We need a right-angle rotary table gearbox with a hollow centre, for customers who build indexing, welding and marking stations. They run cables and air hoses up through the middle of the table, and they have little depth behind it, so the motor has to leave sideways. We sell it without a motor, about 400 a year. Aim for a factory cost of around €700, with no big tooling bill up front.

It's our 120 frame: seen from the table side, nothing may stand higher than 120 mm, servo included. Keep it under 105 mm deep, under 200 mm long without the servo, and under 5.5 kg, because one person lifts it into the station. Clear hole at least 30 mm all the way, and nothing turning may touch the cables. Reduction is 30:1, so 3,000 rpm gives 100 rpm, endless both ways. It must take 120 N m in starts and stops, 3,000 N pressing on the table and 240 N m of tilt. With a 400 W servo I want at least 20 N m in steady running. Backlash no more than 3 arc minutes at 20 °C. Duty is indexing, moving half the time, indoors at about 20 °C, with splashes and dust, so IP65.

It has to fit what customers already own. The servo has a 60 mm square flange, a plain 14 mm shaft 30 long, a 50 mm pilot 3 high and four M5 on a 70 mm circle. Fixtures use six M6 on a 73 mm circle. The machine plate has four M8 on 91 x 102 mm and two 5 mm dowels, and the screws must go in from the table side.

---

**What the loads become inside**

At 30:1, 120 N m on the table is 4 N m at the motor before losses. I estimate the mesh at 77 per cent efficient, so the input sees 4 / 0.77 = 5.2 N m. A 400 W servo at 3,000 rpm gives 1.27 N m, which is 1.27 x 30 x 0.77 = 29 N m at the table, or about 26 after bearing and seal drag. The 120 N m is therefore mainly a strength case, for a load that the customer stops hard.

The tight dimensions are the 120 mm height, the hole and the depth. A 60 mm servo inside that height can sit at most 30 mm off the table's axis.

**Getting the motor past the hole**

A worm beside its wheel is the obvious layout. With the worm's axis at most 30 mm off centre and a worm radius of about 8, the wheel's radius would be 22. The hub around the cable hole needs 30. A larger wheel pushes the servo out of the frame.

A bevel pair gives only a small part of 30:1 in one step, so it needs a second reducer and more length.

I lay a slim pinion across the face of a ring gear, hypoid fashion. Its axis is 28 mm above the table's axis, so the servo reaches 28 + 30 = 58 mm, inside the 60. The pinion has two starts and the ring 60 teeth.

The pinion can't have a bearing at both ends. Its axis passes 28 mm from the table's axis and the hub's radius there is 29.5, so a longer shaft would run into the hub. It is overhung, and its toe clears the hub by about 2.8 mm.

**A gear pair without a gear generator**

A generated hypoid set needs special machines and cutters, which 400 sets a year and this cost aim don't carry. Instead the pinion is a tapered screw of constant lead, 6.8 mm a turn, chased on a lathe. The ring's flanks are the surface which that screw sweeps out, ball milled. The price is efficiency, because the pair slides much like a worm.

Pinion thrust follows from the lead: 120 N m x 2π / (30 x 6.8 mm) = 3.7 kN, reversing with direction. Both gears are 16MnCr5, carburised to 60 HRC. A gear shop quenches the ring in a die, laps it with its pinion, and the two stay a pair.

Backlash is drawn as 0.02 mm along the pinion. Over 30 x 6.8 / 2π = 32.5 mm, that is 2.1 arc minutes. A ground shim between flange and front bearing sets the ring's height; 0.01 mm more shim adds about 0.9 minutes.

**Carrying tilt with two ordinary bearings**

One crossed roller bearing would be shorter, but it is a costly part. Two catalogue taper roller bearings, back to back on either side of the ring, serve the price better. They are 80 x 110 x 20 in front and 60 x 85 x 17 behind. Their pressure centres lie about 65 mm apart, so 240 N m becomes 240 / 0.065 = 3.7 kN on each.

The front cup leaves 5 mm of housing wall at the middle of each side, and the next size in its series, 120 across, would leave none. Its smallest bore is 99 mm and the ring is 98, so the finished rotor goes in from the front.

The hub is toughened 42CrMo4, with both seats ground in one holding. Screws carry the torque by friction at 0.12. At the ring, eight M4 at 6 kN on a 68 circle hold 8 x 6 x 0.12 x 34 = 196 N m. But the pinion's 3.7 kN also pushes the ring sideways: at 120 N m the worst screw sees 441 + 463 = 904 N, against 720 N of friction. The ring needs larger screws or a pilot without play. At the flange, six M5 at 9 kN, less 6 kN of bearing preload, hold about 210 N m on the 73 circle. Dowels only set the angle.

A slit nut on M60 x 1 sets the preload. It can be slackened and set again.

**A still tube for the cables**

The flange turns, so a fixed sleeve lines the hole. It screws to a long boss on the rear cover and ends 0.5 mm under the flange's face, clear of any fixture. The bore is 35 mm, and 34.5 between the heads of the sleeve's screws. Lip seals close the gaps between housing and flange and between flange and sleeve. O-rings close the joints of rear cover, sleeve and bearing case.

**Input cartridge and motor clamp**

Two 25 x 47 x 15 taper bearings sit on either side of a rib in a separate case, so the pinion is built and preloaded on the bench. At 120 N m I estimate 8.4 kN on the worse one, a quarter of its 32.5 kN static rating. The pinion's 14.5 mm neck sees an estimated 160 MPa of bending, more in its blend.

The pinion's tail is a slit 14 mm socket, squeezed by a clamp ring with one M5 screw. That saves a coupling and its length. The key reaches the screw through a plugged hole in the motor adapter.

**Making 400 a year**

The housing is milled from 6061-T6 billet. A casting would need a mould and still all the same boring. Iron would also break the mass limit: the housing holds about 450 cm³, so iron would add some 2 kg to about 5. Aluminium grows away from steel cups, so the front seat is 0.09 mm tight. At 80 °C it loses 110 x 11e-6 x 60 = 0.07 of that.

Round parts are turned, and the bearing seats and seal tracks on steel parts are ground. The adapter is milled from plate.

The unit has no cable or sensor of its own. Motor leads run outside from the servo, and the user's lines use the centre.

**Order of assembly and service**

1. Press the cups into the warmed housing.
2. Build flange, seals, hub, shim, front cone and ring as one rotor, and put it in from the front.
3. Press on the rear cone. Turn the hub nut 45 degrees past zero play, which is 0.125 mm, and lock it.
4. Build the input cartridge, wind its pinion into mesh, measure backlash and grind the ring shim to suit.
5. Fit cover, sleeve, clamp ring and adapter, then about 70 g of semi-fluid grease through the M8 filler.

The shim can be changed later with cover and sleeve out, the nut slack and the flange off; no bearing is pulled.

**Check against the brief**

- Height 120 mm with the servo: met; the servo's flange reaches 58 mm above the axis.
- Depth and length: met, 94 and 176 mm against 105 and 200, including the filler plug.
- Mass: met by estimate, about 5 kg against 5.5; the first unit must be weighed.
- Clear hole: met, 34.5 mm against 30 at its narrowest, between the sleeve screws' heads, with a still wall along the cables.
- 30:1, endless, 100 rpm: met; 60 / 2 = 30, 3,000 / 30 = 100, and nothing stops the turn.
- 120 N m in starts and stops: flange screws and input bearings hold by calculation, the ring's joint doesn't yet; teeth, neck and clamp are to be tested. Missed for loads over 0.4 kg m², which our manual doesn't allow yet. A 400 W servo itself peaks at about 84 N m.
- 3,000 N and 240 N m: to be tested.
- 20 N m running, in the indexing duty at 20 °C: about 26 estimated, with the housing at about 53 °C; to be tested.
- Backlash: 2.1 minutes as drawn, to be tested on each pair.
- IP65: to be tested. The clamp's room is open until a motor is fitted, and the adapter's joints and access plug have no seal in the model; they need sealant or O-rings first.
- Servo and fixture faces: met, with a 14 mm socket, 50 mm pilot and four M5 on 70, and six M6 on 73.
- Machine face: the four M8 on 91 x 102 are met. The brief doesn't place the two dowels; mine, 113 x 92 mm apart, need the buyer's plate drawing.
- Cost and tooling: not costed; quotes are needed, also for the ring's quenching die. Catalogue taper bearings, billet and bar parts, and the screw-cut pinion serve it.

Weak spots that stay open:

- Efficiency depends on the grease. From a friction of 0.13 the mesh locks, so a load over 0.4 kg m² must be at rest before the servo's power is cut or its brake closes; a mains failure or emergency stop in mid-turn could otherwise break teeth or neck and let the fixture swing free. For such loads our manual demands a drive that brings the table to rest on a ramp of 0.1 s for each kg m², at an emergency stop as in a mains failure, where it runs on stored energy. A delayed safety relay cuts the power and closes the brake only after that ramp. A drive fault can still jam the mesh at full speed, so the need to carry loads over 0.4 kg m² is missed, and the manual allows none yet. A test jam from 100 rpm must first show the heaviest load that the gearbox survives; the model doesn't have that limit, and no sum here proves the 0.4 either. To meet the need, the pinion must get a lead too steep to lock, or the table a slip clutch.
- The housing warms by an estimated 33 K in this duty, and bearing preload may be used up from about 63 °C. A hall much above 30 °C needs a lighter duty.
- Only about 1.1 mm of wall stands between the input port and the mounting screw's slot, and 1 mm beside each mounting dowel; one of the case's tapped holes breaks into that slot. The walls' strength must be worked out before release.
- Ring and pinion must be replaced together.

design.py (build123d, millimetres) builds the pieces and their assembly, and ends with product, the parts list, where each made piece names the folder of its shop programs. Its other words: bodies: what moves as one, the first standing still; joins: how the copies of a body hold; joints: a tree, each at 0 in the pose drawn; flexible: thin and springy; couples: gears, screws, belts and cables; order: each copy with the way it comes from, and how far; show: about six seconds of the product at work; stands: false if it is held, hung or bolted down; mounted: what a wall, door or bench holds; carries: the load of its use; yearly: how many are made in a year; spec: the ratings, loads, sizes and flows of such a product; lead: screwed in along its way; tools: tool points with their payload; tolerances: datums, sizes and fits that matter, by piece. Part 1 of 2:

FILE: design.py
"""Right-angle hollow rotary platform: frame 120, hypoid 30:1, for a 60 mm servo (shaft 14, pilot 50, 4 x M5 on 70)."""

import math

from build123d import *


# Names that end in _Y are depths behind the housing's face; _X and _Z count from the table's axis.

# ---- Common sizes
EDGE = 0.4  # edge break, and the mouth of a hole
LEAD_IN = 0.8  # chamfer that a bearing, seal or O-ring passes
PILOT_PLAY, COVER_PILOT_PLAY = 0.02, 0.1  # come off the spigots
FRONT_GRIP, REAR_GRIP, JOURNAL_GRIP = 0.02, 0.02, 0.006  # inner rings: m5 on the thin hub; k5 on the pinion, where the nut clamps them
FRONT_CUP_GRIP, REAR_CUP_GRIP, INPUT_GRIP = 0.09, 0.07, 0.04  # S7: the cups go into warmed aluminium, and stay tight up to 90 C
SEAL_RAMP = 30  # degrees: each shaft enters its lip seal from the air side, over a polished ramp at its inner end
SEAL_GRIP = 0.25  # a lip seal's rubber case stands this much over its bore, ISO 6194
PITCH = {3: 0.5, 4: 0.7, 5: 0.8, 6: 1.0, 8: 1.25}  # ISO metric coarse
TAP_DRILL = {3: 2.5, 4: 3.3, 5: 4.2, 6: 5.0, 8: 6.8}
CLEARANCE = {3: 3.4, 4: 4.5, 5: 5.5, 8: 9.0}
COUNTERBORE = {4: 7.5, 8: 14.0}
KEY = {3: 2.5, 4: 3, 5: 4, 8: 6}  # hexagon sockets, ISO 4762
HEAD = {3: 5.5, 4: 7, 5: 8.5, 8: 13}
CORD = 1.5  # all O-rings
GLAND_WIDTH, GLAND_DEPTH, GLAND_FROM_END = 2, 1.15, 1.5  # 23 % squeeze, 77 % fill
DOWEL, DOWEL_OVER, DOWEL_UNDER, DOWEL_PLAY = 5, 0.008, 0.015, 0.02  # ISO 8734 m6: pressed into one piece, and a slip fit, E6, in the other
TIGHT_HOLE, SLIP_HOLE = DOWEL - DOWEL_UNDER, DOWEL + DOWEL_PLAY
DOWEL_POSITION = 0.01  # the zone of each dowel hole in flange, hub and ring: they are jig ground last, from the pilots

# ---- Bought bearings and seals: bore, outside, width; of a taper roller bearing also its cup's width
FRONT_BORE, FRONT_OD, FRONT_WIDTH, FRONT_CUP = 80, 110, 20, 16  # 32916
REAR_BORE, REAR_OD, REAR_WIDTH, REAR_CUP = 60, 85, 17, 14  # 32912
INPUT_BORE, INPUT_OD, INPUT_WIDTH, INPUT_CUP = 25, 47, 15, 11.5  # 32005: C 27 kN, C0 32.5 kN
FRONT_RACE, REAR_RACE, INPUT_RACE = (99, 13, 12), (75.2, 13, 12), (37.4, 16, 14)  # the cup's smallest bore, ISO 355; degrees of raceway and rollers
OUTER_SEAL = (90, FRONT_OD, 8)
INNER_SEAL = (45, 55, 7)
INPUT_SEAL = (32, INPUT_OD, 6)
SEAL_POCKETS, SEAL_RIB, SEAL_POCKET_RADII, SEAL_POCKET_DEPTH = 24, 2.5, (49.5, 53), 0.8
PINION_SHIM, PINION_SHIM_OD = 0.5, 35  # DIN 988; picked from 0.2 to 0.8 for the pinion's measured mounting distance

# ---- Where the axes lie
FRAME = 120
OFFSET = 28  # the input axis above the table's
INPUT_Y = 49
TABLE_TURN = 3

# ---- Duty. Each figure holds for a friction of 0.05 in the mesh: finished flanks in synthetic extreme-pressure grease, NLGI 00
# 30 N m is allowed in running, 120 N m in starting and braking. After the drag of bearings and seals a 400 W servo gives 26 and 84 N m.
# The servo brakes on a ramp, 0.1 s from full speed for each kg m2 of the load. From a friction of 0.13 the mesh locks,
# so a load of over 0.4 kg m2 is brought to rest before the servo's power is cut or its brake closes.
# Indexing duty, S5, running half the time: 65 W of heat warms the bolted-down housing by 33 K. It may reach 80 C.
# At 120 N m the worse pinion bearing sees P = 8.4 kN, a quarter of C0; at 30 N m and 3000 rpm it lasts 27,000 h, ISO 281.

# ---- Hypoid pair: lead angle 8.8 degrees, 77 % efficient; 120 N m is 3.7 kN along the pinion, shared by four teeth, and 5.2 N m at the input
# With no hypoid generator, the pinion is a tapered left-hand screw of constant lead and the ring is what it sweeps out
STARTS, TEETH = 2, 60
RATIO = TEETH // STARTS
LEAD, FLANK, TAPER = 6.8, 22.5, 6  # mm a turn; degrees; degrees a side
TOOTH_DEPTH, TIP_CLEARANCE, BACKLASH = 1.75, 0.2, 0.02  # backlash: 2.1 minutes of arc at the table
ROOT_WIDTH, ROOT_R = 0.5, 0.25  # of the pinion's groove
RING_FLANK = 1.6  # height of the ring's flanks; under them each gap ends in one full round of radius 0.75 or more
TOE_X, TOE_D, TOE_CHAMFER, HEAD_LENGTH, HEEL_SLOPE = 24, 14, 0.6, 18.5, 30
RING_OD, RING_ID, RING_BORE, RING_WEB = 98, 76, 60.5, 5.5  # it passes through the front cup, and its bore over the rear cone's seat
RING_CIRCLE, RING_SCREW, RING_SCREW_ANGLES, RING_SCREWS = 68, (4, 12), (15, 45), 8  # in pairs, between the flange's screws and dowels
RING_DOWEL_ANGLE, RING_DOWEL_LENGTH = 75, 16
RING_SHIM, RING_SHIM_D = 1, (80.3, 87)  # ground to suit from 0.7 to 1.3; 0.01 more is 0.9 minutes more backlash

# ---- Output flange
FLANGE_D, FLANGE_PROUD = OUTER_SEAL[0], 7
FLANGE_THICK, FLANGE_RAMP = 15, 0.6
FLANGE_CIRCLE, FLANGE_SCREWS, FLANGE_SCREW, FLANGE_SCREW_ANGLE = 73, 6, (5, 16), 30
FLANGE_COUNTERBORE, FLANGE_COUNTERBORE_DEPTH = 10, 9.5
FIXTURE_THREAD = 6
FIXTURE_DEPTH = 10  # blind
FLANGE_DOWEL_ANGLE, LOCATING_CIRCLE, LOCATING_ANGLE, LOCATING_D = -15, 75, -105, 4
FLANGE_DOWEL_LENGTH, FLANGE_DOWEL_SUNK, LOCATING_DEPTH = 20, 3.5, 5
INNER_SEAL_SUNK = 1
FLANGE_BORE, FLANGE_SPIGOT = 46.5, 5

# ---- Hub and its nut
HUB_BORE, HUB_BODY, HUB_WAIST = 52, 23, 59
HUB_THREAD_DEPTH, HUB_DOWEL_DEPTH, HUB_RING_THREAD = 12.5, 10, 9
HUB_PITCH, HUB_RELIEF_D, HUB_RELIEF, HUB_END_CHAMFER = 1, 58.4, 2, 0.6  # M60 x 1, DIN 76 undercut
NUT_D, NUT_THICK = 78, 8
NUT_LEAF, NUT_SLIT, NUT_SLIT_FROM = 2.5, 0.6, 24  # two opposite slits each free a leaf of the thread
NUT_CIRCLE, NUT_SCREW, NUT_SCREW_HEAD, NUT_SCREW_SUNK = 69, (3, 6), 6.72, 0.2  # ISO 10642, one in each leaf
NUT_SLOTS, NUT_SLOT, NUT_SLOT_R, NUT_SLOT_DEPTH = 2, (8, 4), 2, 4  # for a socket spanner

# ---- Stations along the table's axis
HUB_Y = FLANGE_THICK - FLANGE_PROUD
FRONT_CONE_Y = HUB_Y + RING_SHIM
FRONT_SHOULDER_Y = FRONT_CONE_Y + FRONT_WIDTH
RING_Y = HUB_Y + HUB_BODY
REAR_SHOULDER_Y = 58
NUT_Y = REAR_SHOULDER_Y + REAR_WIDTH
HUB_LENGTH = NUT_Y + NUT_THICK - HUB_Y

# ---- Housing
DEPTH = 87
EAR_Y, EAR_CORNER, CORNER_R = 51, 10, 2
RELIEF_X, RELIEF_Z, RELIEF_R = 36, 41, 13
RELIEF_CORNERS = [(-1, 1), (-1, -1), (1, -1)]  # the fourth corner keeps a wall for the input
SLOT_WIDTH = 15.5
MOUNT_X, MOUNT_Z, MOUNT_SCREW, MOUNT_SUNK = 45.5, 51, 8, 8  # for four M8 cap screws, ISO 4762
MOUNT_DOWELS = [(-56.5, 46), (56.5, -46)]
CAVITY_D, CAVITY_Y, REAR_SHOULDER_D = 100, 55, 79
PINION_WAY_D, PINION_WAY_MOUTH, PINION_WAY_X, CASE_RECESS = 22, 39.5, 21, 5
CAGE_RELIEF_D, CAGE_RELIEF = 44, 0.7  # in the recess's floor: a 32005 needs 2 free before its cage
FILLER_Y, FILLER_Z, FILLER_SCREW = 45, 24, (8, 10)  # the grease filler
FILLER_DEPTH, FILLER_DRILLED = 11, 22  # opens beside the ring's teeth
FILLER_SEAL = (8.7, 14, 1)  # bonded seal M8

# ---- Rear cover and centre sleeve
COVER_D, COVER_THICK, COVER_SUNK, COVER_PLAY = 107, 7, 0.5, 0.5
COVER_SPIGOT_D, COVER_SPIGOT, COVER_WEB = 89, 5, 3
COVER_CHANNEL = (51, 83)  # room for the hub nut and the rear cone
COVER_CIRCLE, COVER_SCREWS, COVER_SCREW, COVER_SCREW_ANGLE = 97, 6, (4, 12), 30
COVER_SCREW_SUNK, COVER_THREAD_DEPTH = 4.5, 10.5
BOSS_D, BOSS_RECESS_D, BOSS_PILOT = 50.5, 46.5, 6.5
BORE, SEAM_Y, BORE_END_Y = 35, 31, 61
SLEEVE_SUNK, SLEEVE_RAMP = 0.5, 0.5  # the still sleeve ends under the flange's face, clear of any fixture
SLEEVE_Y = SLEEVE_SUNK - FLANGE_PROUD
SLEEVE_D, SLEEVE_LENGTH = INNER_SEAL[0], SEAM_Y - SLEEVE_Y
SLEEVE_CIRCLE, SLEEVE_SCREWS, SLEEVE_SCREW, SLEEVE_THREAD_DEPTH = 40, 8, (3, 35), 6
COVER_Y = SEAM_Y - BOSS_PILOT
COVER_SEAT_Y = DEPTH - COVER_SUNK - COVER_THICK
COVER_LENGTH = DEPTH - COVER_SUNK - COVER_Y

# ---- Input stack
BLOCK, BLOCK_R, CASE_THICK, ADAPTER_THICK = 60, 3, 20, 27
CASE_SPIGOT_D, CASE_NOSE, CASE_TAIL = 52, 4.5, 13
RIB_D, RIB = 40, 2  # between the two cups
SPACER_D, PRELOAD = (25.1, 30), 0.01  # the spacer is ground this much under the measured gap between the cones: 0.1 to 0.2 N m of drag
CASE_HOLES = [(-24.5, 24.5), (24.5, 24.5), (-16.5, -25), (16.5, -25)]  # the lower pair keeps a wall to the front cup
CASE_SCREW, CASE_SCREW_SUNK, CASE_THREAD_DEPTH = (4, 20), 6.5, 7.5  # 4 kN of preload each, against 1.4 kN at 120 N m
ADAPTER_HOLES = [(a * 25, b * 16.5) for a in (-1, 1) for b in (-1, 1)]
ADAPTER_SCREW, ADAPTER_SCREW_SUNK, ADAPTER_THREAD_DEPTH = (4, 25), 10, 9.5
MOTOR_SHAFT, MOTOR_PILOT, MOTOR_CIRCLE, MOTOR_THREAD = 14, 50, 70, 5  # 60 mm servo flange
MOTOR_SHAFT_ROOM, MOTOR_PILOT_DEPTH, MOTOR_THREAD_DEPTH = 31, 4, 10
ADAPTER_RECESS = CASE_TAIL + 0.5
ACCESS_PLUG, ACCESS_SUNK, ACCESS_DEPTH = (8, 6), 0.5, 7  # the plug seats in the run-out of its thread, which keeps it clear of the turning clamp screw

# ---- Pinion shaft, its nut and the motor clamp
NECK_D, NECK_R, COLLAR_D, COLLAR = 14.5, 5, 30, 2.5  # the case-hardened neck bears 160 MPa of bending at 120 N m, 200 in its blend
COLLAR_RELIEF_R, COLLAR_RELIEF = 0.5, 0.3  # round grinding relief at the journal's shoulder
PINION_THREAD, PINION_PITCH, PINION_RELIEF_D, PINION_RELIEF = 20, 1, 18.4, 2  # M20 x 1
PINION_NUT_THICK, PINION_NUT_RAMP, PIN_CIRCLE, PIN_HOLES, PIN_HOLE = 7, 0.6, 26, 4, (2.5, 3)  # holes for a face spanner
TAIL_D, TAIL_SLIT, TAIL_SLIT_DEPTH = 18, 1, 8.5
CLAMP_D, CLAMP_WIDTH, CLAMP_SLIT = 43, 9, 1.5
CLAMP_SCREW, CLAMP_SCREW_AT = (5, 20), 14  # tightened to 8 N m
CLAMP_SEAT, CLAMP_NOTCH, CLAMP_NOTCH_R = 10.5, 8.5, 1  # the head's seat lies high, so that a thick neck joins its lug to the ring
CLAMP_PIN, CLAMP_PIN_WALL, CLAMP_PIN_SLOT, CLAMP_PIN_PLAY = (2, 14), 0.4, 0.24, 0.3  # ISO 8752: flush in the ring, loose in the tail

# ---- Stations along the input axis
CASE_X = FRAME / 2
ADAPTER_X = CASE_X + CASE_THICK
MOTOR_X = ADAPTER_X + ADAPTER_THICK
COLLAR_X = 54
RIB_X = COLLAR_X + PINION_SHIM + INPUT_WIDTH
SPACER = RIB - PRELOAD
PINION_NUT_X = RIB_X + SPACER + INPUT_WIDTH
TAIL_X = MOTOR_X - MOTOR_PILOT_DEPTH
CLAMP_X = TAIL_X - CLAMP_WIDTH
PINION_LENGTH = TAIL_X - TOE_X


# ---- Shared features
def tan(degrees):
    return math.tan(math.radians(degrees))


def corners(outline):
    """An outline of (diameter, z) or (diameter, z, chamfer) as plain (diameter, z) points."""
    points = []
    for k, (d, z, *cut) in enumerate(outline):
        for other in (outline[k - 1], outline[(k + 1) % len(outline)]) if cut else ():
            share = cut[0] / math.hypot((other[0] - d) / 2, other[1] - z)
            points.append((d + (other[0] - d) * share, z + (other[1] - z) * share))
        if not cut:
            points.append((d, z))
    return points


def half_section(outline, plane=Plane.XZ):
    """The sketch that is revolved into a turned shape."""
    with BuildSketch(plane) as sketch:
        with BuildLine():
            Polyline(*[(d / 2, z) for d, z in corners(outline)], close=True)
        make_face()
    return sketch.sketch


def band(inner, outer, z, width):
    """The outline of a plain ring: a groove, an undercut, a shim."""
    return [(inner, z), (outer, z), (outer, z + width), (inner, z + width)]


def seal_ramp(diameter, end, rise, way):
    """The two points of a shaft's lead-in for a lip seal, in the order of rising z; way is 1 at the upper end, -1 at the lower."""
    return [(diameter, end - way * rise / tan(SEAL_RAMP)), (diameter - 2 * rise, end)][::way]


def circle_points(diameter, count, start=0):
    turns = [math.radians(start + 360 * k / count) for k in range(count)]
    return [(diameter / 2 * math.cos(a), diameter / 2 * math.sin(a)) for a in turns]


def drilled_depth(size, thread_depth):
    return thread_depth + 2 * PITCH[size]


def plain_hole(diameter, depth, mouth=EDGE):
    CounterSinkHole(diameter / 2, diameter / 2 + mouth, depth, counter_sink_angle=90)


def tapped_hole(size, depth, drilled=None, mouth=EDGE):
    plain_hole(size, depth, mouth)
    Hole(TAP_DRILL[size] / 2, drilled or drilled_depth(size, depth))


def sunk_hole(size, sunk, depth, counterbore=None):
    plain_hole(counterbore or COUNTERBORE[size], sunk)
    Hole(CLEARANCE[size] / 2, depth)


def underside(z=0):
    """Turns holes to enter a face that looks along -z."""
    return Locations(Location((0, 0, z), (180, 0, 0)))


def flipped(points):
    return [(x, -y) for x, y in points]


# ---- Hole patterns
FLANGE_SCREW_POINTS = circle_points(FLANGE_CIRCLE, FLANGE_SCREWS, FLANGE_SCREW_ANGLE)
FIXTURE_POINTS = circle_points(FLANGE_CIRCLE, FLANGE_SCREWS)
FLANGE_DOWEL_POINTS = circle_points(FLANGE_CIRCLE, 2, FLANGE_DOWEL_ANGLE)
LOCATING_POINTS = circle_points(LOCATING_CIRCLE, 1, LOCATING_ANGLE)
RING_SCREW_POINTS = [p for pair in zip(*[circle_points(RING_CIRCLE, RING_SCREWS // 2, a) for a in RING_SCREW_ANGLES]) for p in pair]
RING_DOWEL_POINTS = circle_points(RING_CIRCLE, 2, RING_DOWEL_ANGLE)
NUT_SCREW_POINTS = circle_points(NUT_CIRCLE, 2)
COVER_POINTS = circle_points(COVER_CIRCLE, COVER_SCREWS, COVER_SCREW_ANGLE)
SLEEVE_POINTS = circle_points(SLEEVE_CIRCLE, SLEEVE_SCREWS)
MOUNT_POINTS = [(a * MOUNT_X, b * MOUNT_Z) for a in (-1, 1) for b in (-1, 1)]
MOTOR_POINTS = circle_points(MOTOR_CIRCLE, 4, 45)
PIN_POINTS = circle_points(PIN_CIRCLE, PIN_HOLES)


# ---- Housing: origin in the middle of its face, y into the depth
FRONT_SEAT, REAR_SEAT = FRONT_OD - FRONT_CUP_GRIP, REAR_OD - REAR_CUP_GRIP
HOUSING_BORE = [
    (0, 0), (FRONT_OD + 2 * EDGE, 0), (FRONT_SEAT, LEAD_IN), (FRONT_SEAT, FRONT_SHOULDER_Y),  # outer seal and front cup
    (CAVITY_D, FRONT_SHOULDER_Y, LEAD_IN), (CAVITY_D, CAVITY_Y), (REAR_SHOULDER_D, CAVITY_Y, EDGE), (REAR_SHOULDER_D, REAR_SHOULDER_Y),
    (REAR_SEAT, REAR_SHOULDER_Y), (REAR_SEAT, REAR_SHOULDER_Y + REAR_CUP, EDGE),  # rear cup
    (COVER_SPIGOT_D, REAR_SHOULDER_Y + REAR_CUP), (COVER_SPIGOT_D, COVER_SEAT_Y, LEAD_IN),
    (COVER_D + COVER_PLAY, COVER_SEAT_Y), (COVER_D + COVER_PLAY, DEPTH - EDGE), (COVER_D + COVER_PLAY + 2 * EDGE, DEPTH), (0, DEPTH),
]
PINION_WAY_FROM = CASE_RECESS + (PINION_WAY_MOUTH - PINION_WAY_D) / 2
INPUT_PORT = [
    (0, 0), (CASE_SPIGOT_D + 2 * LEAD_IN, 0), (CASE_SPIGOT_D, -LEAD_IN), (CASE_SPIGOT_D, -CASE_RECESS),  # the bearing case's pilot, H7
    (CAGE_RELIEF_D, -CASE_RECESS), (CAGE_RELIEF_D, -CASE_RECESS - CAGE_RELIEF),
    (PINION_WAY_MOUTH - 2 * CAGE_RELIEF, -CASE_RECESS - CAGE_RELIEF), (PINION_WAY_D, -PINION_WAY_FROM),  # room for the inner cone and the collar
    (PINION_WAY_D, PINION_WAY_X - CASE_X), (0, PINION_WAY_X - CASE_X),
]


def body_outline():
    """The square with three reliefs and the slot, along which the mounting screws go in."""
    with BuildSketch() as sketch:
        Rectangle(FRAME, FRAME)
        with Locations(*[(a * (RELIEF_X + FRAME / 2), b * (RELIEF_Z + FRAME / 2)) for a, b in RELIEF_CORNERS]):
            RectangleRounded(FRAME, FRAME, RELIEF_R, mode=Mode.SUBTRACT)
        with Locations((MOUNT_X, MOUNT_Z + FRAME / 2)):
            SlotCenterToCenter(FRAME, SLOT_WIDTH, rotation=90, mode=Mode.SUBTRACT)
        fillet([v for v in sketch.vertices() if math.isclose(max(abs(v.X), abs(v.Y)), FRAME / 2)], CORNER_R)
    return sketch.sketch


def base_outline():
    """The square of the mounting face, with its three ears cut at 45 degrees."""
    with BuildSketch() as sketch:
        Rectangle(FRAME, FRAME)
        chamfer([v for v in sketch.vertices() if v.X < 0 or v.Y < 0], EAR_CORNER)
        fillet(sketch.vertices(), CORNER_R)
    return sketch.sketch


def make_housing():
    input_face = Plane((CASE_X, INPUT_Y, OFFSET), x_dir=(0, 1, 0), z_dir=(1, 0, 0))
    with BuildPart() as housing:
        extrude(Plane.XZ.offset(-EAR_Y) * base_outline(), EAR_Y - DEPTH)
        chamfer(housing.edges().filter_by(Plane.XZ), EDGE)  # the mounting face and the fronts of the ears
        extrude(Plane.XZ * body_outline(), -EAR_Y - EDGE)
        chamfer(housing.faces().sort_by(Axis.Y)[0].edges(), EDGE)
        revolve(half_section(HOUSING_BORE, Plane.XY), Axis.Y, mode=Mode.SUBTRACT)
        with Locations(Plane.XZ.offset(-EAR_Y)):
            with Locations(*MOUNT_POINTS):
                sunk_hole(MOUNT_SCREW, MOUNT_SUNK, DEPTH - EAR_Y)
            with Locations(*MOUNT_DOWELS):
                CounterSinkHole(DOWEL / 2, DOWEL / 2 + EDGE, DEPTH - EAR_Y, counter_sink_angle=118)
        with Locations(Plane.XZ.offset(-DEPTH)), underside():
            with Locations(*MOUNT_POINTS):
                plain_hole(CLEARANCE[MOUNT_SCREW], 2 * EDGE)
            with Locations(*flipped(MOUNT_DOWELS)):
                plain_hole(DOWEL, 2 * EDGE)
        with Locations(Plane.XZ.offset(-COVER_SEAT_Y)), underside(), Locations(*COVER_POINTS):
            tapped_hole(COVER_SCREW[0], COVER_THREAD_DEPTH)
        revolve(input_face * half_section(INPUT_PORT), Axis(input_face.origin, input_face.z_dir), mode=Mode.SUBTRACT)
        with Locations(input_face), Locations(*CASE_HOLES):
            tapped_hole(CASE_SCREW[0], CASE_THREAD_DEPTH)
        with Locations(Plane((-FRAME / 2, FILLER_Y, FILLER_Z), z_dir=(-1, 0, 0))):
            tapped_hole(FILLER_SCREW[0], FILLER_DEPTH, drilled=FILLER_DRILLED, mouth=EDGE / 2)
    return housing.part


# ---- Output flange: origin on its face, z into the gearbox
FLANGE_LENGTH = FLANGE_THICK + FLANGE_SPIGOT
INNER_SEAL_SEAT = INNER_SEAL_SUNK + INNER_SEAL[2]
FLANGE_OUTSIDE = [(FLANGE_D, 0, EDGE), *seal_ramp(FLANGE_D, FLANGE_THICK, FLANGE_RAMP, 1), (HUB_BORE - PILOT_PLAY, FLANGE_THICK), (HUB_BORE - PILOT_PLAY, FLANGE_LENGTH, EDGE)]
FLANGE_INSIDE = [(FLANGE_BORE, FLANGE_LENGTH, EDGE), (FLANGE_BORE, INNER_SEAL_SEAT), (INNER_SEAL[1], INNER_SEAL_SEAT), (INNER_SEAL[1], 0, LEAD_IN)]


def make_output_flange():
    """Its screws bear on bare steel; anaerobic flange sealant on the hub's face keeps the grease from their holes."""
    with BuildPart() as flange:
        revolve(half_section(FLANGE_OUTSIDE + FLANGE_INSIDE), Axis.Z)
        with underside():
            with Locations(*flipped(FLANGE_SCREW_POINTS)):
                sunk_hole(FLANGE_SCREW[0], FLANGE_COUNTERBORE_DEPTH, FLANGE_THICK, FLANGE_COUNTERBORE)
            with Locations(*flipped(FIXTURE_POINTS)):
                tapped_hole(FIXTURE_THREAD, FIXTURE_DEPTH)
            with Locations(*flipped(FLANGE_DOWEL_POINTS)):
                plain_hole(TIGHT_HOLE, FLANGE_THICK)
            with Locations(*flipped(LOCATING_POINTS)):
                plain_hole(LOCATING_D, LOCATING_DEPTH, EDGE / 2)
    return flange.part


# ---- Hub: origin on the face that meets the flange
HUB_FRONT_SEAT, HUB_PILOT, HUB_REAR_SEAT = FRONT_BORE + FRONT_GRIP, RING_BORE - PILOT_PLAY, REAR_BORE + REAR_GRIP
HUB_PILOT_END = HUB_BODY + RING_WEB - 1
HUB_SEAT_FROM = REAR_SHOULDER_Y - HUB_Y
HUB_RELIEF_FROM = NUT_Y - HUB_Y - HUB_RELIEF - 1
HUB_OUTSIDE = [
    (HUB_FRONT_SEAT, 0, EDGE), (HUB_FRONT_SEAT, HUB_BODY, LEAD_IN),
    (HUB_PILOT, HUB_BODY), (HUB_PILOT, HUB_PILOT_END),
    (HUB_WAIST, HUB_PILOT_END + 2), (HUB_WAIST, HUB_SEAT_FROM - 1),  # waist beside the pinion's toe
    (HUB_REAR_SEAT, HUB_SEAT_FROM), (HUB_REAR_SEAT, HUB_RELIEF_FROM + 1),
    (REAR_BORE, HUB_RELIEF_FROM + 1), (REAR_BORE, HUB_LENGTH, HUB_END_CHAMFER),  # the nut's thread
]
HUB_INSIDE = [(HUB_BORE, HUB_LENGTH, EDGE), (HUB_BORE, 0, LEAD_IN)]
HUB_UNDERCUT = band(HUB_RELIEF_D, RING_BORE, HUB_RELIEF_FROM, HUB_RELIEF)


def make_hub():
    with BuildPart() as hub:
        revolve(half_section(HUB_OUTSIDE + HUB_INSIDE), Axis.Z)
        revolve(half_section(HUB_UNDERCUT), Axis.Z, mode=Mode.SUBTRACT)
        with underside():
            with Locations(*flipped(FLANGE_SCREW_POINTS)):
                tapped_hole(FLANGE_SCREW[0], HUB_THREAD_DEPTH, mouth=EDGE / 2)
            with Locations(*flipped(FLANGE_DOWEL_POINTS)):
                plain_hole(SLIP_HOLE, HUB_DOWEL_DEPTH, EDGE / 2)
            with Locations(*flipped(RING_SCREW_POINTS)):
                Hole(CLEARANCE[RING_SCREW[0]] / 2, HUB_BODY - HUB_RING_THREAD)  # the tap's way
                Hole(RING_SCREW[0] / 2, HUB_BODY)
            with Locations(*flipped(RING_DOWEL_POINTS)):
                plain_hole(TIGHT_HOLE, HUB_BODY)
    return hub.part


NUT_OUTSIDE = [(NUT_D, 0, EDGE), (NUT_D, NUT_THICK, EDGE)]
NUT_INSIDE = [(REAR_BORE, NUT_THICK), (REAR_BORE, 0)]


def make_hub_nut():
    """Sets the preload of the table's bearings. Two screws then draw its leaves toward its body, which clamps the thread; slackened, it can be set anew."""
    with BuildPart() as nut:
        revolve(half_section(NUT_OUTSIDE + NUT_INSIDE), Axis.Z)
        with BuildSketch(Plane.XY.offset(NUT_THICK)):
            with PolarLocations(NUT_D / 2, NUT_SLOTS, start_angle=90):
                RectangleRounded(2 * NUT_SLOT[1], NUT_SLOT[0], NUT_SLOT_R)
        extrude(amount=-NUT_SLOT_DEPTH, mode=Mode.SUBTRACT)
        with BuildSketch(Plane.XY.offset(NUT_THICK - NUT_LEAF)):
            with PolarLocations(NUT_SLIT_FROM, 2):
                Rectangle(NUT_D, NUT_D, align=(Align.MIN, Align.CENTER))
        extrude(amount=-NUT_SLIT, mode=Mode.SUBTRACT)
        with Locations((0, 0, NUT_THICK)), Locations(*NUT_SCREW_POINTS):
            Hole(NUT_SCREW[0] / 2, NUT_THICK)
            CounterSinkHole(CLEARANCE[NUT_SCREW[0]] / 2, NUT_SCREW_HEAD / 2 + NUT_SCREW_SUNK, NUT_LEAF, counter_sink_angle=90)
    return nut.part


# ---- Hypoid pair
def pinion_root(z):
    """Radius of the pinion's root cone, z from its toe."""
    return TOE_D / 2 - TOOTH_DEPTH + z * tan(TAPER)


def ring_tip(radius):
    """Height of the ring's tip cone over its back: it clears the pinion's root at toe and heel."""
    toe, heel = [INPUT_Y - RING_Y - pinion_root(math.sqrt(d * d / 4 - OFFSET**2) - TOE_X) - TIP_CLEARANCE for d in (RING_ID, RING_OD)]
    return toe + (heel - toe) * (2 * radius - RING_ID) / (RING_OD - RING_ID)


def ring_flank(radius, height, side):
    """Polar angle of one gap's flank (side 1 concave, -1 convex): as far as the pinion's thread reaches while that point of the ring passes it."""
    advance, reached = LEAD / math.tau, []
    for step in range(-30, 31):
        across = step / 10  # from the plane of the pinion's axis
        x, below = math.sqrt(radius**2 - (OFFSET + across) ** 2), INPUT_Y - RING_Y - height
        half_groove = (ROOT_WIDTH - BACKLASH) / 2 + (math.hypot(across, below) - pinion_root(0)) * tan(FLANK)
        groove = (x - TOE_X + side * half_groove) / (1 + side * tan(TAPER) * tan(FLANK))
        ring_turn = ((side > 0) * LEAD / STARTS + advance * math.atan2(across, below) - groove) / (advance * RATIO)
        reached.append(side * (ring_turn - math.atan2(OFFSET + across, x)))
    return side * max(reached)


def root_depth(radius):
    """How far the full round of a gap reaches under the flanks."""
    foot = ring_tip(radius) - RING_FLANK
    middle = lambda r: (ring_flank(r, foot, 1) + ring_flank(r, foot, -1)) / 2
    spiral = math.atan(radius * (middle(radius + 0.5) - middle(radius - 0.5)))
    return radius * (ring_flank(radius, foot, 1) - middle(radius)) * math.cos(spiral) * tan(45 - FLANK / 2)


def gap_section(radius):
    """A tooth gap, cut square to its spiral at that radius: two curved flanks and the round root."""
    def on_flank(r, height, side):
        return Vector(r, 0, height).rotate(Axis.Z, math.degrees(ring_flank(r, height, side)))

    def middle(r):
        return (on_flank(r, foot, 1) + on_flank(r, foot, -1)) / 2

    def in_plane(rise, side):
        r = radius
        for _ in range(6):
            point = on_flank(r, ring_tip(r) - RING_FLANK + rise, side)
            r -= (point - plane.origin).dot(along) * along.dot(plane.origin.normalized())
        return tuple(plane.to_local_coords(point))[:2]

    foot = ring_tip(radius) - RING_FLANK
    along = (middle(radius + 0.5) - middle(radius - 0.5)).normalized()
    plane = Plane(middle(radius) - Vector(0, 0, foot), x_dir=(-along.Y, along.X, 0), z_dir=along)
    concave, convex = [[in_plane((RING_FLANK + TIP_CLEARANCE) * k / 2, side) for k in range(3)] for side in (1, -1)]
    with BuildSketch(plane) as sketch:
        with BuildLine():
            ThreePointArc(*concave)
            ThreePointArc(*convex)
            ThreePointArc(concave[0], (0, foot - root_depth(radius)), convex[0])
            Line(concave[-1], convex[-1])
        make_face()
    return sketch.sketch


RING_OUTSIDE = [(RING_OD, 0, EDGE), (RING_OD, ring_tip(RING_OD / 2))]
RING_INSIDE = [(RING_ID, ring_tip(RING_ID / 2)), (RING_ID, RING_WEB, EDGE), (RING_BORE, RING_WEB, EDGE), (RING_BORE, 0, EDGE)]


def make_ring_gear():
    """Origin on its back; the teeth look along z, and the pinion crosses them at y = -OFFSET."""
    first, last = RING_ID / 2 - 1.2, RING_OD / 2 + 1.5
    with BuildPart() as gap:
        loft([gap_section(first + (last - first) * k / 10) for k in range(11)])
    with BuildPart() as ring:
        revolve(half_section(RING_OUTSIDE + RING_INSIDE), Axis.Z)
        with underside():
            with Locations(*flipped(RING_SCREW_POINTS)):
                plain_hole(CLEARANCE[RING_SCREW[0]], RING_WEB, EDGE / 2)
            with Locations(*flipped(RING_DOWEL_POINTS)):
                plain_hole(SLIP_HOLE, RING_WEB, EDGE / 2)
        with PolarLocations(0, TEETH):
            add(gap.part, mode=Mode.SUBTRACT)
    return ring.part


def make_ring_shim():
    """Between flange and front cone: it sets the height of hub and ring, and with it the backlash. It is changed with the hub nut slack and the flange off; no bearing is pulled."""
    with BuildPart() as shim:
        with BuildSketch():
            Circle(RING_SHIM_D[1] / 2)
            Circle(RING_SHIM_D[0] / 2, mode=Mode.SUBTRACT)
        extrude(amount=RING_SHIM)
    return shim.part


HEEL_D = TOE_D + 2 * HEAD_LENGTH * tan(TAPER)
NECK_FROM = HEAD_LENGTH + (HEEL_D - NECK_D) / 2 / tan(HEEL_SLOPE)
JOURNAL_FROM, TAIL_FROM = COLLAR_X - TOE_X, CLAMP_X - TOE_X
SOCKET_FROM = MOTOR_X - MOTOR_SHAFT_ROOM - TOE_X
COLLAR_FROM, JOURNAL_TO = JOURNAL_FROM - COLLAR, RIB_X + RIB + INPUT_WIDTH - 1 - TOE_X
JOURNAL_D, TAIL_FIT = INPUT_BORE + JOURNAL_GRIP, TAIL_D - PILOT_PLAY
PINION_HEAD = [(TOE_D, 0, TOE_CHAMFER), (HEEL_D, HEAD_LENGTH), (NECK_D, NECK_FROM), (NECK_D, COLLAR_FROM), (COLLAR_D, COLLAR_FROM, EDGE)]
PINION_JOURNAL = [(COLLAR_D, JOURNAL_FROM), (JOURNAL_D, JOURNAL_FROM), (JOURNAL_D, JOURNAL_TO, LEAD_IN), (PINION_THREAD, JOURNAL_TO)]
PINION_TAIL = [(PINION_THREAD, TAIL_FROM, EDGE), (TAIL_FIT, TAIL_FROM), (TAIL_FIT, PINION_LENGTH, EDGE)]
PINION_SOCKET = [(MOTOR_SHAFT, PINION_LENGTH, EDGE), (MOTOR_SHAFT, SOCKET_FROM), (0, SOCKET_FROM), (0, 0)]
PINION_UNDERCUT = band(PINION_RELIEF_D, PINION_THREAD + 1, JOURNAL_TO, PINION_RELIEF)
COLLAR_RELIEF_AT = (JOURNAL_D / 2 - COLLAR_RELIEF + COLLAR_RELIEF_R, JOURNAL_FROM + COLLAR_RELIEF_R)
CLAMP_PIN_Z = TAIL_FROM + CLAMP_WIDTH / 2


def groove_section(z):
    """The pinion's groove, in the plane through the axis where its middle lies z from the toe."""
    out = Vector(1, 0, 0).rotate(Axis.Z, -360 * z / LEAD)
    high = TOOTH_DEPTH + 2 * TIP_CLEARANCE
    with BuildSketch(Plane(out * pinion_root(z) + Vector(0, 0, z), x_dir=(0, 0, 1), z_dir=Vector(0, 0, 1).cross(out))) as sketch:
        Polygon((-ROOT_WIDTH / 2, 0), (ROOT_WIDTH / 2, 0), (ROOT_WIDTH / 2 + high * tan(FLANK), high), (-ROOT_WIDTH / 2 - high * tan(FLANK), high), align=None)
        fillet(sketch.vertices().group_by(Axis.Y)[0], ROOT_R)
    return sketch.sketch


def make_pinion():
    """Origin at the toe, z toward the motor. The tail is the socket for a 14 mm servo shaft."""
    with BuildPart() as groove:
        for half_turn in range(-1, 7):
            loft([groove_section(LEAD * (half_turn + (k - 1) / 12) / 2) for k in range(13)], clean=False)
    with BuildPart() as pinion:
        revolve(half_section(PINION_HEAD + PINION_JOURNAL + PINION_TAIL + PINION_SOCKET), Axis.Z)
        fillet(pinion.edges().filter_by(GeomType.CIRCLE).filter_by_position(Axis.Z, COLLAR_FROM, COLLAR_FROM).sort_by(SortBy.RADIUS)[0], NECK_R)
        revolve(half_section(PINION_UNDERCUT), Axis.Z, mode=Mode.SUBTRACT)
        with Locations((0, 0, COLLAR_RELIEF_AT[1])):
            Torus(COLLAR_RELIEF_AT[0], COLLAR_RELIEF_R, mode=Mode.SUBTRACT)
        with PolarLocations(0, STARTS):
            add(groove.part, mode=Mode.SUBTRACT)
        with BuildSketch(Plane.XY.offset(PINION_LENGTH)):
            Rectangle(PINION_THREAD, TAIL_SLIT)
            Rectangle(TAIL_SLIT, PINION_THREAD)
        extrude(amount=-TAIL_SLIT_DEPTH, mode=Mode.SUBTRACT)
        with Locations(Plane((0, TAIL_D / 2, CLAMP_PIN_Z), z_dir=(0, 1, 0))):
            Hole((CLAMP_PIN[0] + CLAMP_PIN_PLAY) / 2, (TAIL_D - MOTOR_SHAFT) / 2 + 1)
    return pinion.part


SPACER_OUTLINE = [(SPACER_D[1], 0), (SPACER_D[1], SPACER), (SPACER_D[0], SPACER), (SPACER_D[0], 0)]


def make_preload_spacer():
    """Between the input bearings' cones, so that the nut is tightened solid."""
    with BuildPart() as spacer:
        revolve(half_section(SPACER_OUTLINE), Axis.Z)
    return spacer.part


PINION_NUT_OUTSIDE = [*seal_ramp(INPUT_SEAL[0], 0, PINION_NUT_RAMP, -1), (INPUT_SEAL[0], PINION_NUT_THICK, EDGE)]
PINION_NUT_INSIDE = [(PINION_THREAD, PINION_NUT_THICK), (PINION_THREAD, 0)]


def make_pinion_nut():
    """Clamps the input bearings' cones on their spacer; the input seal runs on its rim."""
    with BuildPart() as nut:
        revolve(half_section(PINION_NUT_OUTSIDE + PINION_NUT_INSIDE), Axis.Z)
        with Locations((0, 0, PINION_NUT_THICK)), Locations(*PIN_POINTS):
            Hole(PIN_HOLE[0] / 2, PIN_HOLE[1])
    return nut.part


CLAMP_OUTSIDE = [(CLAMP_D, 0, EDGE), (CLAMP_D, CLAMP_WIDTH, EDGE)]
CLAMP_INSIDE = [(TAIL_D, CLAMP_WIDTH, EDGE), (TAIL_D, 0, EDGE)]


def make_clamp_ring():
    """Squeezes the pinion's slit tail onto the motor shaft. A pin opposite the slit keeps it on the tail while its screw is slack."""
    with BuildPart() as ring:
        revolve(half_section(CLAMP_OUTSIDE + CLAMP_INSIDE), Axis.Z)
        with BuildSketch():
            Rectangle(CLAMP_D, CLAMP_SLIT, align=(Align.MIN, Align.CENTER))
            with Locations((CLAMP_NOTCH, CLAMP_SEAT)):
                RectangleRounded(CLAMP_D, CLAMP_D, CLAMP_NOTCH_R, align=(Align.MIN, Align.MIN))
        extrude(amount=CLAMP_WIDTH, mode=Mode.SUBTRACT)
        with BuildSketch(Plane.XZ):
            with Locations((CLAMP_SCREW_AT, CLAMP_WIDTH / 2)):
                Circle(CLAMP_SCREW[0] / 2)
        extrude(amount=CLAMP_D / 2, mode=Mode.SUBTRACT)
        with BuildSketch(Plane.XZ):
            with Locations((CLAMP_SCREW_AT, CLAMP_WIDTH / 2)):
                Circle(CLEARANCE[CLAMP_SCREW[0]] / 2)
        extrude(amount=-CLAMP_SEAT, mode=Mode.SUBTRACT)
        with Locations(Plane((-CLAMP_D / 2, 0, CLAMP_WIDTH / 2), z_dir=(-1, 0, 0))):
            Hole(CLAMP_PIN[0] / 2, CLAMP_PIN[1])
    return ring.part


# ---- Rear cover: origin at the tip of its boss
COVER_SEAT = COVER_SEAT_Y - COVER_Y
COVER_SPIGOT_FROM = COVER_SEAT - COVER_SPIGOT
COVER_OUTSIDE = [
    (BOSS_D, 0, EDGE), (BOSS_D, COVER_SPIGOT_FROM), (COVER_SPIGOT_D - COVER_PILOT_PLAY, COVER_SPIGOT_FROM, EDGE),
    (COVER_SPIGOT_D - COVER_PILOT_PLAY, COVER_SEAT), (COVER_D, COVER_SEAT, EDGE), (COVER_D, COVER_LENGTH, EDGE),
]
COVER_INSIDE = [(BOSS_RECESS_D, COVER_LENGTH, LEAD_IN), (BOSS_RECESS_D, BORE_END_Y - COVER_Y), (BORE, BORE_END_Y - COVER_Y), (BORE, BOSS_PILOT, EDGE / 2), (SLEEVE_D, BOSS_PILOT), (SLEEVE_D, 0, EDGE)]
COVER_GLAND = band(COVER_SPIGOT_D - 2 * GLAND_DEPTH, COVER_SPIGOT_D, COVER_SPIGOT_FROM + GLAND_FROM_END, GLAND_WIDTH)
BOSS_GLAND = band(SLEEVE_D, SLEEVE_D + 2 * GLAND_DEPTH, GLAND_FROM_END, GLAND_WIDTH)
COVER_CHANNEL_DEPTH = COVER_SPIGOT + COVER_THICK - COVER_WEB


def make_rear_cover():
    with BuildPart() as cover:
        revolve(half_section(COVER_OUTSIDE + COVER_INSIDE), Axis.Z)
        for outline in (COVER_GLAND, BOSS_GLAND, band(*COVER_CHANNEL, COVER_SPIGOT_FROM, COVER_CHANNEL_DEPTH)):
            revolve(half_section(outline), Axis.Z, mode=Mode.SUBTRACT)
        with Locations((0, 0, COVER_LENGTH)), Locations(*COVER_POINTS):
            sunk_hole(COVER_SCREW[0], COVER_SCREW_SUNK, COVER_THICK)
        with Locations((0, 0, BORE_END_Y - COVER_Y)), Locations(*SLEEVE_POINTS):
            Hole(CLEARANCE[SLEEVE_SCREW[0]] / 2, BORE_END_Y - SEAM_Y)
    return cover.part


SLEEVE_OUTSIDE = [(SLEEVE_D - PILOT_PLAY, 0, EDGE), *seal_ramp(SLEEVE_D - PILOT_PLAY, SLEEVE_LENGTH, SLEEVE_RAMP, 1)]
SLEEVE_INSIDE = [(BORE, SLEEVE_LENGTH, EDGE / 2), (BORE, 0, EDGE)]


def make_centre_sleeve():
    """Stands still inside the turning flange, so that nothing rubs on the cables in the bore."""
    with BuildPart() as sleeve:
        revolve(half_section(SLEEVE_OUTSIDE + SLEEVE_INSIDE), Axis.Z)
        with Locations((0, 0, SLEEVE_LENGTH)), Locations(*SLEEVE_POINTS):
            tapped_hole(SLEEVE_SCREW[0], SLEEVE_THREAD_DEPTH, mouth=EDGE / 2)
    return sleeve.part


# ---- Input stack: origin of each block on the face toward the housing, z toward the motor, y up
def block_outline():
    with BuildSketch() as sketch:
        RectangleRounded(BLOCK, BLOCK, BLOCK_R)
    return sketch.sketch


CASE_END, RIB_FROM, INPUT_SEAT = CASE_THICK + CASE_TAIL, RIB_X - CASE_X, INPUT_OD - INPUT_GRIP
CASE_OUTSIDE = [(CASE_SPIGOT_D - PILOT_PLAY, -CASE_NOSE, EDGE), (CASE_SPIGOT_D - PILOT_PLAY, CASE_END, EDGE)]
CASE_INSIDE = [(INPUT_SEAT, CASE_END, LEAD_IN), (INPUT_SEAT, RIB_FROM + RIB), (RIB_D, RIB_FROM + RIB), (RIB_D, RIB_FROM), (INPUT_SEAT, RIB_FROM), (INPUT_SEAT, -CASE_NOSE, EDGE)]
CASE_GLAND = band(CASE_SPIGOT_D - 2 * GLAND_DEPTH, CASE_SPIGOT_D, GLAND_FROM_END - CASE_NOSE, GLAND_WIDTH)


def make_bearing_case():
    with BuildPart() as case:
        extrude(block_outline(), CASE_THICK)
        chamfer(case.edges().filter_by(Plane.XY), EDGE)
        Cylinder((CASE_SPIGOT_D + INPUT_OD) / 4, CASE_THICK, align=(Align.CENTER, Align.CENTER, Align.MIN), mode=Mode.SUBTRACT)
        revolve(half_section(CASE_OUTSIDE + CASE_INSIDE), Axis.Z)
        revolve(half_section(CASE_GLAND), Axis.Z, mode=Mode.SUBTRACT)
        with Locations((0, 0, CASE_THICK)):
            with Locations(*CASE_HOLES):
                CounterBoreHole(CLEARANCE[CASE_SCREW[0]] / 2, COUNTERBORE[CASE_SCREW[0]] / 2, CASE_SCREW_SUNK, CASE_THICK)
            with Locations(*ADAPTER_HOLES):
                tapped_hole(ADAPTER_SCREW[0], ADAPTER_THREAD_DEPTH)
    return case.part


ACCESS_Z = CLAMP_X + CLAMP_WIDTH / 2 - ADAPTER_X


def make_motor_adapter():
    with BuildPart() as adapter:
        extrude(block_outline(), ADAPTER_THICK)
        chamfer(adapter.edges().filter_by(Plane.XY), EDGE)
        with underside():
            plain_hole(CASE_SPIGOT_D, ADAPTER_RECESS)
        with Locations((0, 0, ADAPTER_THICK)):
            plain_hole(MOTOR_PILOT, ADAPTER_THICK)  # 50 H7
            with Locations(*MOTOR_POINTS):
                tapped_hole(MOTOR_THREAD, MOTOR_THREAD_DEPTH)
            with Locations(*ADAPTER_HOLES):
                sunk_hole(ADAPTER_SCREW[0], ADAPTER_SCREW_SUNK, ADAPTER_THICK)
        with Locations(Plane((CLAMP_SCREW_AT, BLOCK / 2, ACCESS_Z), z_dir=(0, 1, 0))):  # the key's way to the clamp screw
            tapped_hole(ACCESS_PLUG[0], ACCESS_DEPTH, drilled=BLOCK / 3)
    return adapter.part


# ---- Bought parts
def make_cap_screw(size, length):
    """ISO 4762."""
    with BuildPart() as screw:
        revolve(half_section([(0, -length), (size, -length, 0.12 * size), (size, 0), (HEAD[size], 0), (HEAD[size], size, size / 10), (0, size)]), Axis.Z)
        with BuildSketch(Plane.XY.offset(size)):
            RegularPolygon(KEY[size] / 2, 6, major_radius=False)
        extrude(amount=-0.55 * size, mode=Mode.SUBTRACT)
    return screw.part


def make_nut_screw():
    """ISO 10642."""
    size, length = NUT_SCREW
    with BuildPart() as screw:
        revolve(half_section([(0, -length), (size, -length, 0.1 * size), (size, (size - NUT_SCREW_HEAD) / 2), (NUT_SCREW_HEAD, 0), (0, 0)]), Axis.Z)
        with BuildSketch():
            RegularPolygon(size / 3, 6, major_radius=False)
        extrude(amount=-0.44 * size, mode=Mode.SUBTRACT)
    return screw.part


def make_clamp_pin():
    """ISO 8752, as it lies in its hole."""
    size, length = CLAMP_PIN
    bore = size - 2 * CLAMP_PIN_WALL
    with BuildPart() as pin:
        revolve(half_section([(bore, -length), (size, -length, CLAMP_PIN_WALL / 2), (size, 0, CLAMP_PIN_WALL / 2), (bore, 0)]), Axis.Z)
        Box(CLAMP_PIN_SLOT, size, length, align=(Align.CENTER, Align.MAX, Align.MAX), mode=Mode.SUBTRACT)
    return pin.part


def make_access_plug():
    """ISO 4026."""
    size, length = ACCESS_PLUG
    with BuildPart() as plug:
        revolve(half_section([(0, -length), (size, -length, 0.6), (size, 0), (0, 0)]), Axis.Z)
        with BuildSketch():
            RegularPolygon(size / 4, 6, major_radius=False)
        extrude(amount=-0.4 * length, mode=Mode.SUBTRACT)
    return plug.part


def make_dowel(length):
    """ISO 8734."""
    with BuildPart() as pin:
        revolve(half_section([(0, 0), (DOWEL + DOWEL_OVER, 0, EDGE), (DOWEL + DOWEL_OVER, length, EDGE), (0, length)]), Axis.Z)
    return pin.part


def make_washer(bore, outside, thick):
    with BuildPart() as washer:
        revolve(half_section(band(bore, outside, 0, thick)), Axis.Z)
    return washer.part


def make_o_ring(bore):
    with BuildPart() as ring:
        Torus((bore + CORD) / 2, CORD / 2)
    return ring.part

def lip_seal_section(shaft, outside, width):
    """Type AS: the air side on z = 0 with its dust lip, the sprung lip toward the grease."""
    r, room = shaft / 2, (outside - shaft) / 2
    over = 1 + SEAL_GRIP / 2 / room
    case = [(0.93, 0), (over, 0.1), (over, 0.9), (0.93, 1), (0.76, 1), (0.72, 0.95), (0.72, 0.28)]
    lips = [(0.3, 0.28), (0.25, 0.42), (0.3, 0.56), (0.3, 0.76), (0.36, 0.8), (0.36, 0.88), (0.3, 0.95), (0.23, 0.95), (0, 0.72), (0.2, 0.28), (0.2, 0.2), (0, 0.14), (0, 0.08), (0.16, 0.08), (0.22, 0)]
    with BuildSketch(Plane.XZ) as sketch:
        with BuildLine():
            Polyline(*[(r + a * room, b * width) for a, b in case], *[(r + a * width, b * width) for a, b in lips], close=True)
        make_face()
        with Locations((r + 0.34 * width, 0.66 * width)):
            Circle(0.07 * width)  # garter spring
    return sketch.sketch


def make_outer_seal():
    with BuildPart() as seal:
        revolve(lip_seal_section(*OUTER_SEAL), Axis.Z)
        with BuildSketch():
            Circle(SEAL_POCKET_RADII[1])
            Circle(SEAL_POCKET_RADII[0], mode=Mode.SUBTRACT)
            with PolarLocations(sum(SEAL_POCKET_RADII) / 2, SEAL_POCKETS, start_angle=180 / SEAL_POCKETS):
                Rectangle(OUTER_SEAL[2], SEAL_RIB, mode=Mode.SUBTRACT)
        extrude(amount=SEAL_POCKET_DEPTH, mode=Mode.SUBTRACT)
    return seal.part


def make_lip_seal(shaft, outside, width):
    with BuildPart() as seal:
        revolve(lip_seal_section(shaft, outside, width), Axis.Z)
        revolve(half_section(band(outside - 5, outside - 2.5, 0, EDGE)), Axis.Z, mode=Mode.SUBTRACT)  # moulded ring in the face
    return seal.part


def make_cup(outside, cup, race):
    """Outer ring of a taper roller bearing, its back on z = 0."""
    small, angle, _ = race
    with BuildPart() as ring:
        revolve(half_section([(small, 0), (outside, 0, LEAD_IN), (outside, cup), (small + 2 * cup * tan(angle), cup)]), Axis.Z)
    return ring.part


def make_cone(bore, width, race, rollers):
    """Inner ring with rollers and cage, its back on z = width."""
    small, angle, lean = race
    apex = -(small / 2 - 0.03) / tan(angle)
    low, high = 0.12 * width, 0.76 * width
    across = lambda z, slope=2 * lean - angle: 2 * (z - apex) * tan(slope) + 0.1
    near, far = [(z - apex) / math.cos(math.radians(lean)) for z in (low, high)]
    with BuildPart() as ring:
        revolve(half_section([(bore, 0), (across(low) + 2, 0), (across(low) + 2, low), (across(low), low), (across(high), high), (across(high) + 4, high), (across(high) + 4, width), (bore, width, LEAD_IN)]), Axis.Z)
        cage = [(across(z, lean) + wide, z) for z, wide in ((low / 3, 1), (low / 3, 2.4), (high + low, 2.4), (high + low, 1))]
        revolve(half_section(cage), Axis.Z)
        with PolarLocations(0, rollers), Locations(Pos(0, 0, apex) * Rot(0, lean, 0) * Pos(0, 0, near)):
            Cone(near * tan(angle - lean), far * tan(angle - lean), far - near, align=(Align.CENTER, Align.CENTER, Align.MIN))
    return ring.part


# ---- Places
HEIGHT = FRAME / 2  # of the table's axis over the floor
FLIP = Rot(180, 0, 0)


def on_axis(y, turn=0):
    """On the table's axis at that depth, z into the gearbox."""
    return Location((0, y, HEIGHT), (-90, 0, 0)) * Rot(0, 0, turn)


def on_table(y):
    return on_axis(y, TABLE_TURN)


def on_input(x, turn=0):
    """On the input axis, z toward the motor, y up."""
    return Plane((x, INPUT_Y, HEIGHT + OFFSET), x_dir=(0, 1, 0), z_dir=(1, 0, 0)).location * Rot(0, 0, turn)


def gland_middle(gland):
    return gland[0][1] + GLAND_WIDTH / 2


COVER_O_RING, CASE_O_RING = [d - 2 * CORD for d in (COVER_SPIGOT_D, CASE_SPIGOT_D)]
FLANGE_SCREW_Y = FLANGE_COUNTERBORE_DEPTH - FLANGE_PROUD
FILLER = Plane((-FRAME / 2, FILLER_Y, HEIGHT + FILLER_Z), z_dir=(-1, 0, 0)).location

if __name__ == "__main__":
    flange_screw, ring_screw, cover_screw, sleeve_screw, case_screw, adapter_screw = [make_cap_screw(*s) for s in (FLANGE_SCREW, RING_SCREW, COVER_SCREW, SLEEVE_SCREW, CASE_SCREW, ADAPTER_SCREW)]
    flange_dowel, ring_dowel = make_dowel(FLANGE_DOWEL_LENGTH), make_dowel(RING_DOWEL_LENGTH)
    input_cup, input_cone, nut_screw = make_cup(INPUT_OD, INPUT_CUP, INPUT_RACE), make_cone(INPUT_BORE, INPUT_WIDTH, INPUT_RACE, 19), make_nut_screw()
    assembly = Compound(children=[
        Location((0, 0, HEIGHT)) * make_housing(),  # Housing-1
        on_table(-FLANGE_PROUD) * make_output_flange(),  # Output flange-1
        on_table(HUB_Y) * make_hub(),  # Hub-1
        on_table(HUB_Y) * make_ring_shim(),  # Ring shim-1
        on_table(RING_Y) * make_ring_gear(),  # Ring gear-1
        on_table(NUT_Y) * make_hub_nut(),  # Hub nut-1
        on_axis(COVER_Y) * make_rear_cover(),  # Rear cover-1
        on_axis(SLEEVE_Y) * make_centre_sleeve(),  # Centre sleeve-1
        on_input(TOE_X, RATIO * TABLE_TURN) * make_pinion(),  # Pinion-1
        on_input(RIB_X) * make_preload_spacer(),  # Preload spacer-1
        on_input(PINION_NUT_X) * make_pinion_nut(),  # Pinion nut-1
        on_input(CLAMP_X) * make_clamp_ring(),  # Clamp ring-1
        on_input(CASE_X) * make_bearing_case(),  # Bearing case-1
        on_input(ADAPTER_X) * make_motor_adapter(),  # Motor adapter-1
        on_axis(FRONT_SHOULDER_Y) * FLIP * make_cup(FRONT_OD, FRONT_CUP, FRONT_RACE),  # Front cup-1
        on_table(FRONT_SHOULDER_Y) * FLIP * make_cone(FRONT_BORE, FRONT_WIDTH, FRONT_RACE, 32),  # Front cone-1
        on_axis(REAR_SHOULDER_Y) * make_cup(REAR_OD, REAR_CUP, REAR_RACE),  # Rear cup-1
        on_table(REAR_SHOULDER_Y) * make_cone(REAR_BORE, REAR_WIDTH, REAR_RACE, 30),  # Rear cone-1
        on_input(RIB_X) * FLIP * input_cup,  # Input bearing outer ring-1
        on_input(RIB_X) * FLIP * input_cone,  # Input bearing inner ring-1
        on_input(RIB_X + RIB) * input_cup,  # Input bearing outer ring-2
        on_input(RIB_X + SPACER) * input_cone,  # Input bearing inner ring-2
        on_input(COLLAR_X) * make_washer(INPUT_BORE, PINION_SHIM_OD, PINION_SHIM),  # Pinion shim-1
        on_axis(0) * make_outer_seal(),  # Outer seal-1
        on_table(INNER_SEAL_SUNK - FLANGE_PROUD) * make_lip_seal(*INNER_SEAL),  # Inner seal-1
        on_input(CASE_X + CASE_END) * FLIP * make_lip_seal(*INPUT_SEAL),  # Input seal-1
        on_axis(COVER_Y + gland_middle(COVER_GLAND)) * make_o_ring(COVER_O_RING),  # Cover O-ring-1
        on_axis(COVER_Y + gland_middle(BOSS_GLAND)) * make_o_ring(SLEEVE_D),  # Sleeve O-ring-1
        on_input(CASE_X + gland_middle(CASE_GLAND)) * make_o_ring(CASE_O_RING),  # Case O-ring-1
        *[on_table(FLANGE_SCREW_Y) * Pos(*p) * FLIP * flange_screw for p in FLANGE_SCREW_POINTS],  # Flange screw
        *[on_table(FLANGE_DOWEL_SUNK - FLANGE_PROUD) * Pos(*p) * flange_dowel for p in FLANGE_DOWEL_POINTS],  # Flange dowel
        *[on_table(RING_Y + RING_WEB) * Pos(*p) * ring_screw for p in RING_SCREW_POINTS],  # Ring screw
        *[on_table(RING_Y + RING_WEB - RING_DOWEL_LENGTH) * Pos(*p) * ring_dowel for p in RING_DOWEL_POINTS],  # Ring dowel
        *[on_table(NUT_Y + NUT_THICK - NUT_SCREW_SUNK) * Pos(*p) * nut_screw for p in NUT_SCREW_POINTS],  # Nut screw
        *[on_axis(COVER_Y + COVER_LENGTH - COVER_SCREW_SUNK) * Pos(*p) * cover_screw for p in COVER_POINTS],  # Cover screw
        *[on_axis(BORE_END_Y) * Pos(*p) * sleeve_screw for p in SLEEVE_POINTS],  # Sleeve screw
        *[on_input(ADAPTER_X - CASE_SCREW_SUNK) * Pos(*p) * case_screw for p in CASE_HOLES],  # Case screw
        *[on_input(MOTOR_X - ADAPTER_SCREW_SUNK) * Pos(*p) * adapter_screw for p in ADAPTER_HOLES],  # Adapter screw
        on_input(ADAPTER_X + ACCESS_Z) * Location((CLAMP_SCREW_AT, CLAMP_SEAT, 0), (-90, 0, 0)) * make_cap_screw(*CLAMP_SCREW),  # Clamp screw-1
        on_input(ADAPTER_X + ACCESS_Z) * Location((-CLAMP_D / 2, 0, 0), (0, -90, 0)) * make_clamp_pin(),  # Clamp pin-1
        on_input(ADAPTER_X + ACCESS_Z) * Location((CLAMP_SCREW_AT, BLOCK / 2 - ACCESS_SUNK, 0), (-90, 0, 0)) * make_access_plug(),  # Access plug-1
        FILLER * make_washer(*FILLER_SEAL),  # Filler seal-1
        FILLER * Pos(0, 0, FILLER_SEAL[2]) * make_cap_screw(*FILLER_SCREW),  # Filler plug-1
    ])


def copies(piece, count):
    return [f"{piece}-{k + 1}" for k in range(count)]


def cap_screw(screw, finish="blackened steel"):
    return {"bought": "ISO4762 M{}x{}".format(*screw), "finish": finish}


def bearing_ring(name, grams):
    return {"bought": name, "material": "bearing steel 100Cr6", "finish": "ground steel", "grams": grams}


def lip_seal(sizes, compound, finish, grams):
    return {"bought": "rotary shaft seal {} x {} x {}, type AS, ".format(*sizes) + compound, "material": "rubber " + compound, "finish": finish, "grams": grams}


def o_ring(bore):
    return {"bought": f"ORING {bore:g}x{CORD}", "material": "rubber NBR"}


def bonded_seal(screw, sizes, grams):
    return {"bought": "bonded seal M{}, {} x {} x {}, nitrile, 400 bar".format(screw[0], *sizes), "material": "zinc steel", "finish": "zinc steel", "grams": grams}


def dowel(length, grams):
    return {"bought": f"hardened dowel pin {DOWEL} m6 x {length}, steel, ISO 8734", "material": "hardened steel, 60 HRC", "finish": "ground steel", "grams": grams}


def thread(male, size, pitch, start, end):
    return [{"male": male, "d": size, "pitch": pitch, "from": [0, 0, start], "to": [0, 0, end]}]


def dowel_holes(points, diameter, z):
    return [{"at": [x, y, z], "d": diameter, "size": "H6", "position": DOWEL_POSITION} for x, y in points]


FRONT_BEARING = f"taper roller bearing 32916, {FRONT_BORE} x {FRONT_OD} x {FRONT_WIDTH}"
REAR_BEARING = f"taper roller bearing 32912, {REAR_BORE} x {REAR_OD} x {REAR_WIDTH}"
INPUT_BEARING = f"taper roller bearing 32005, {INPUT_BORE} x {INPUT_OD} x {INPUT_WIDTH}"
BLACK, PHOSPHATED = "black anodised", "blackened steel"
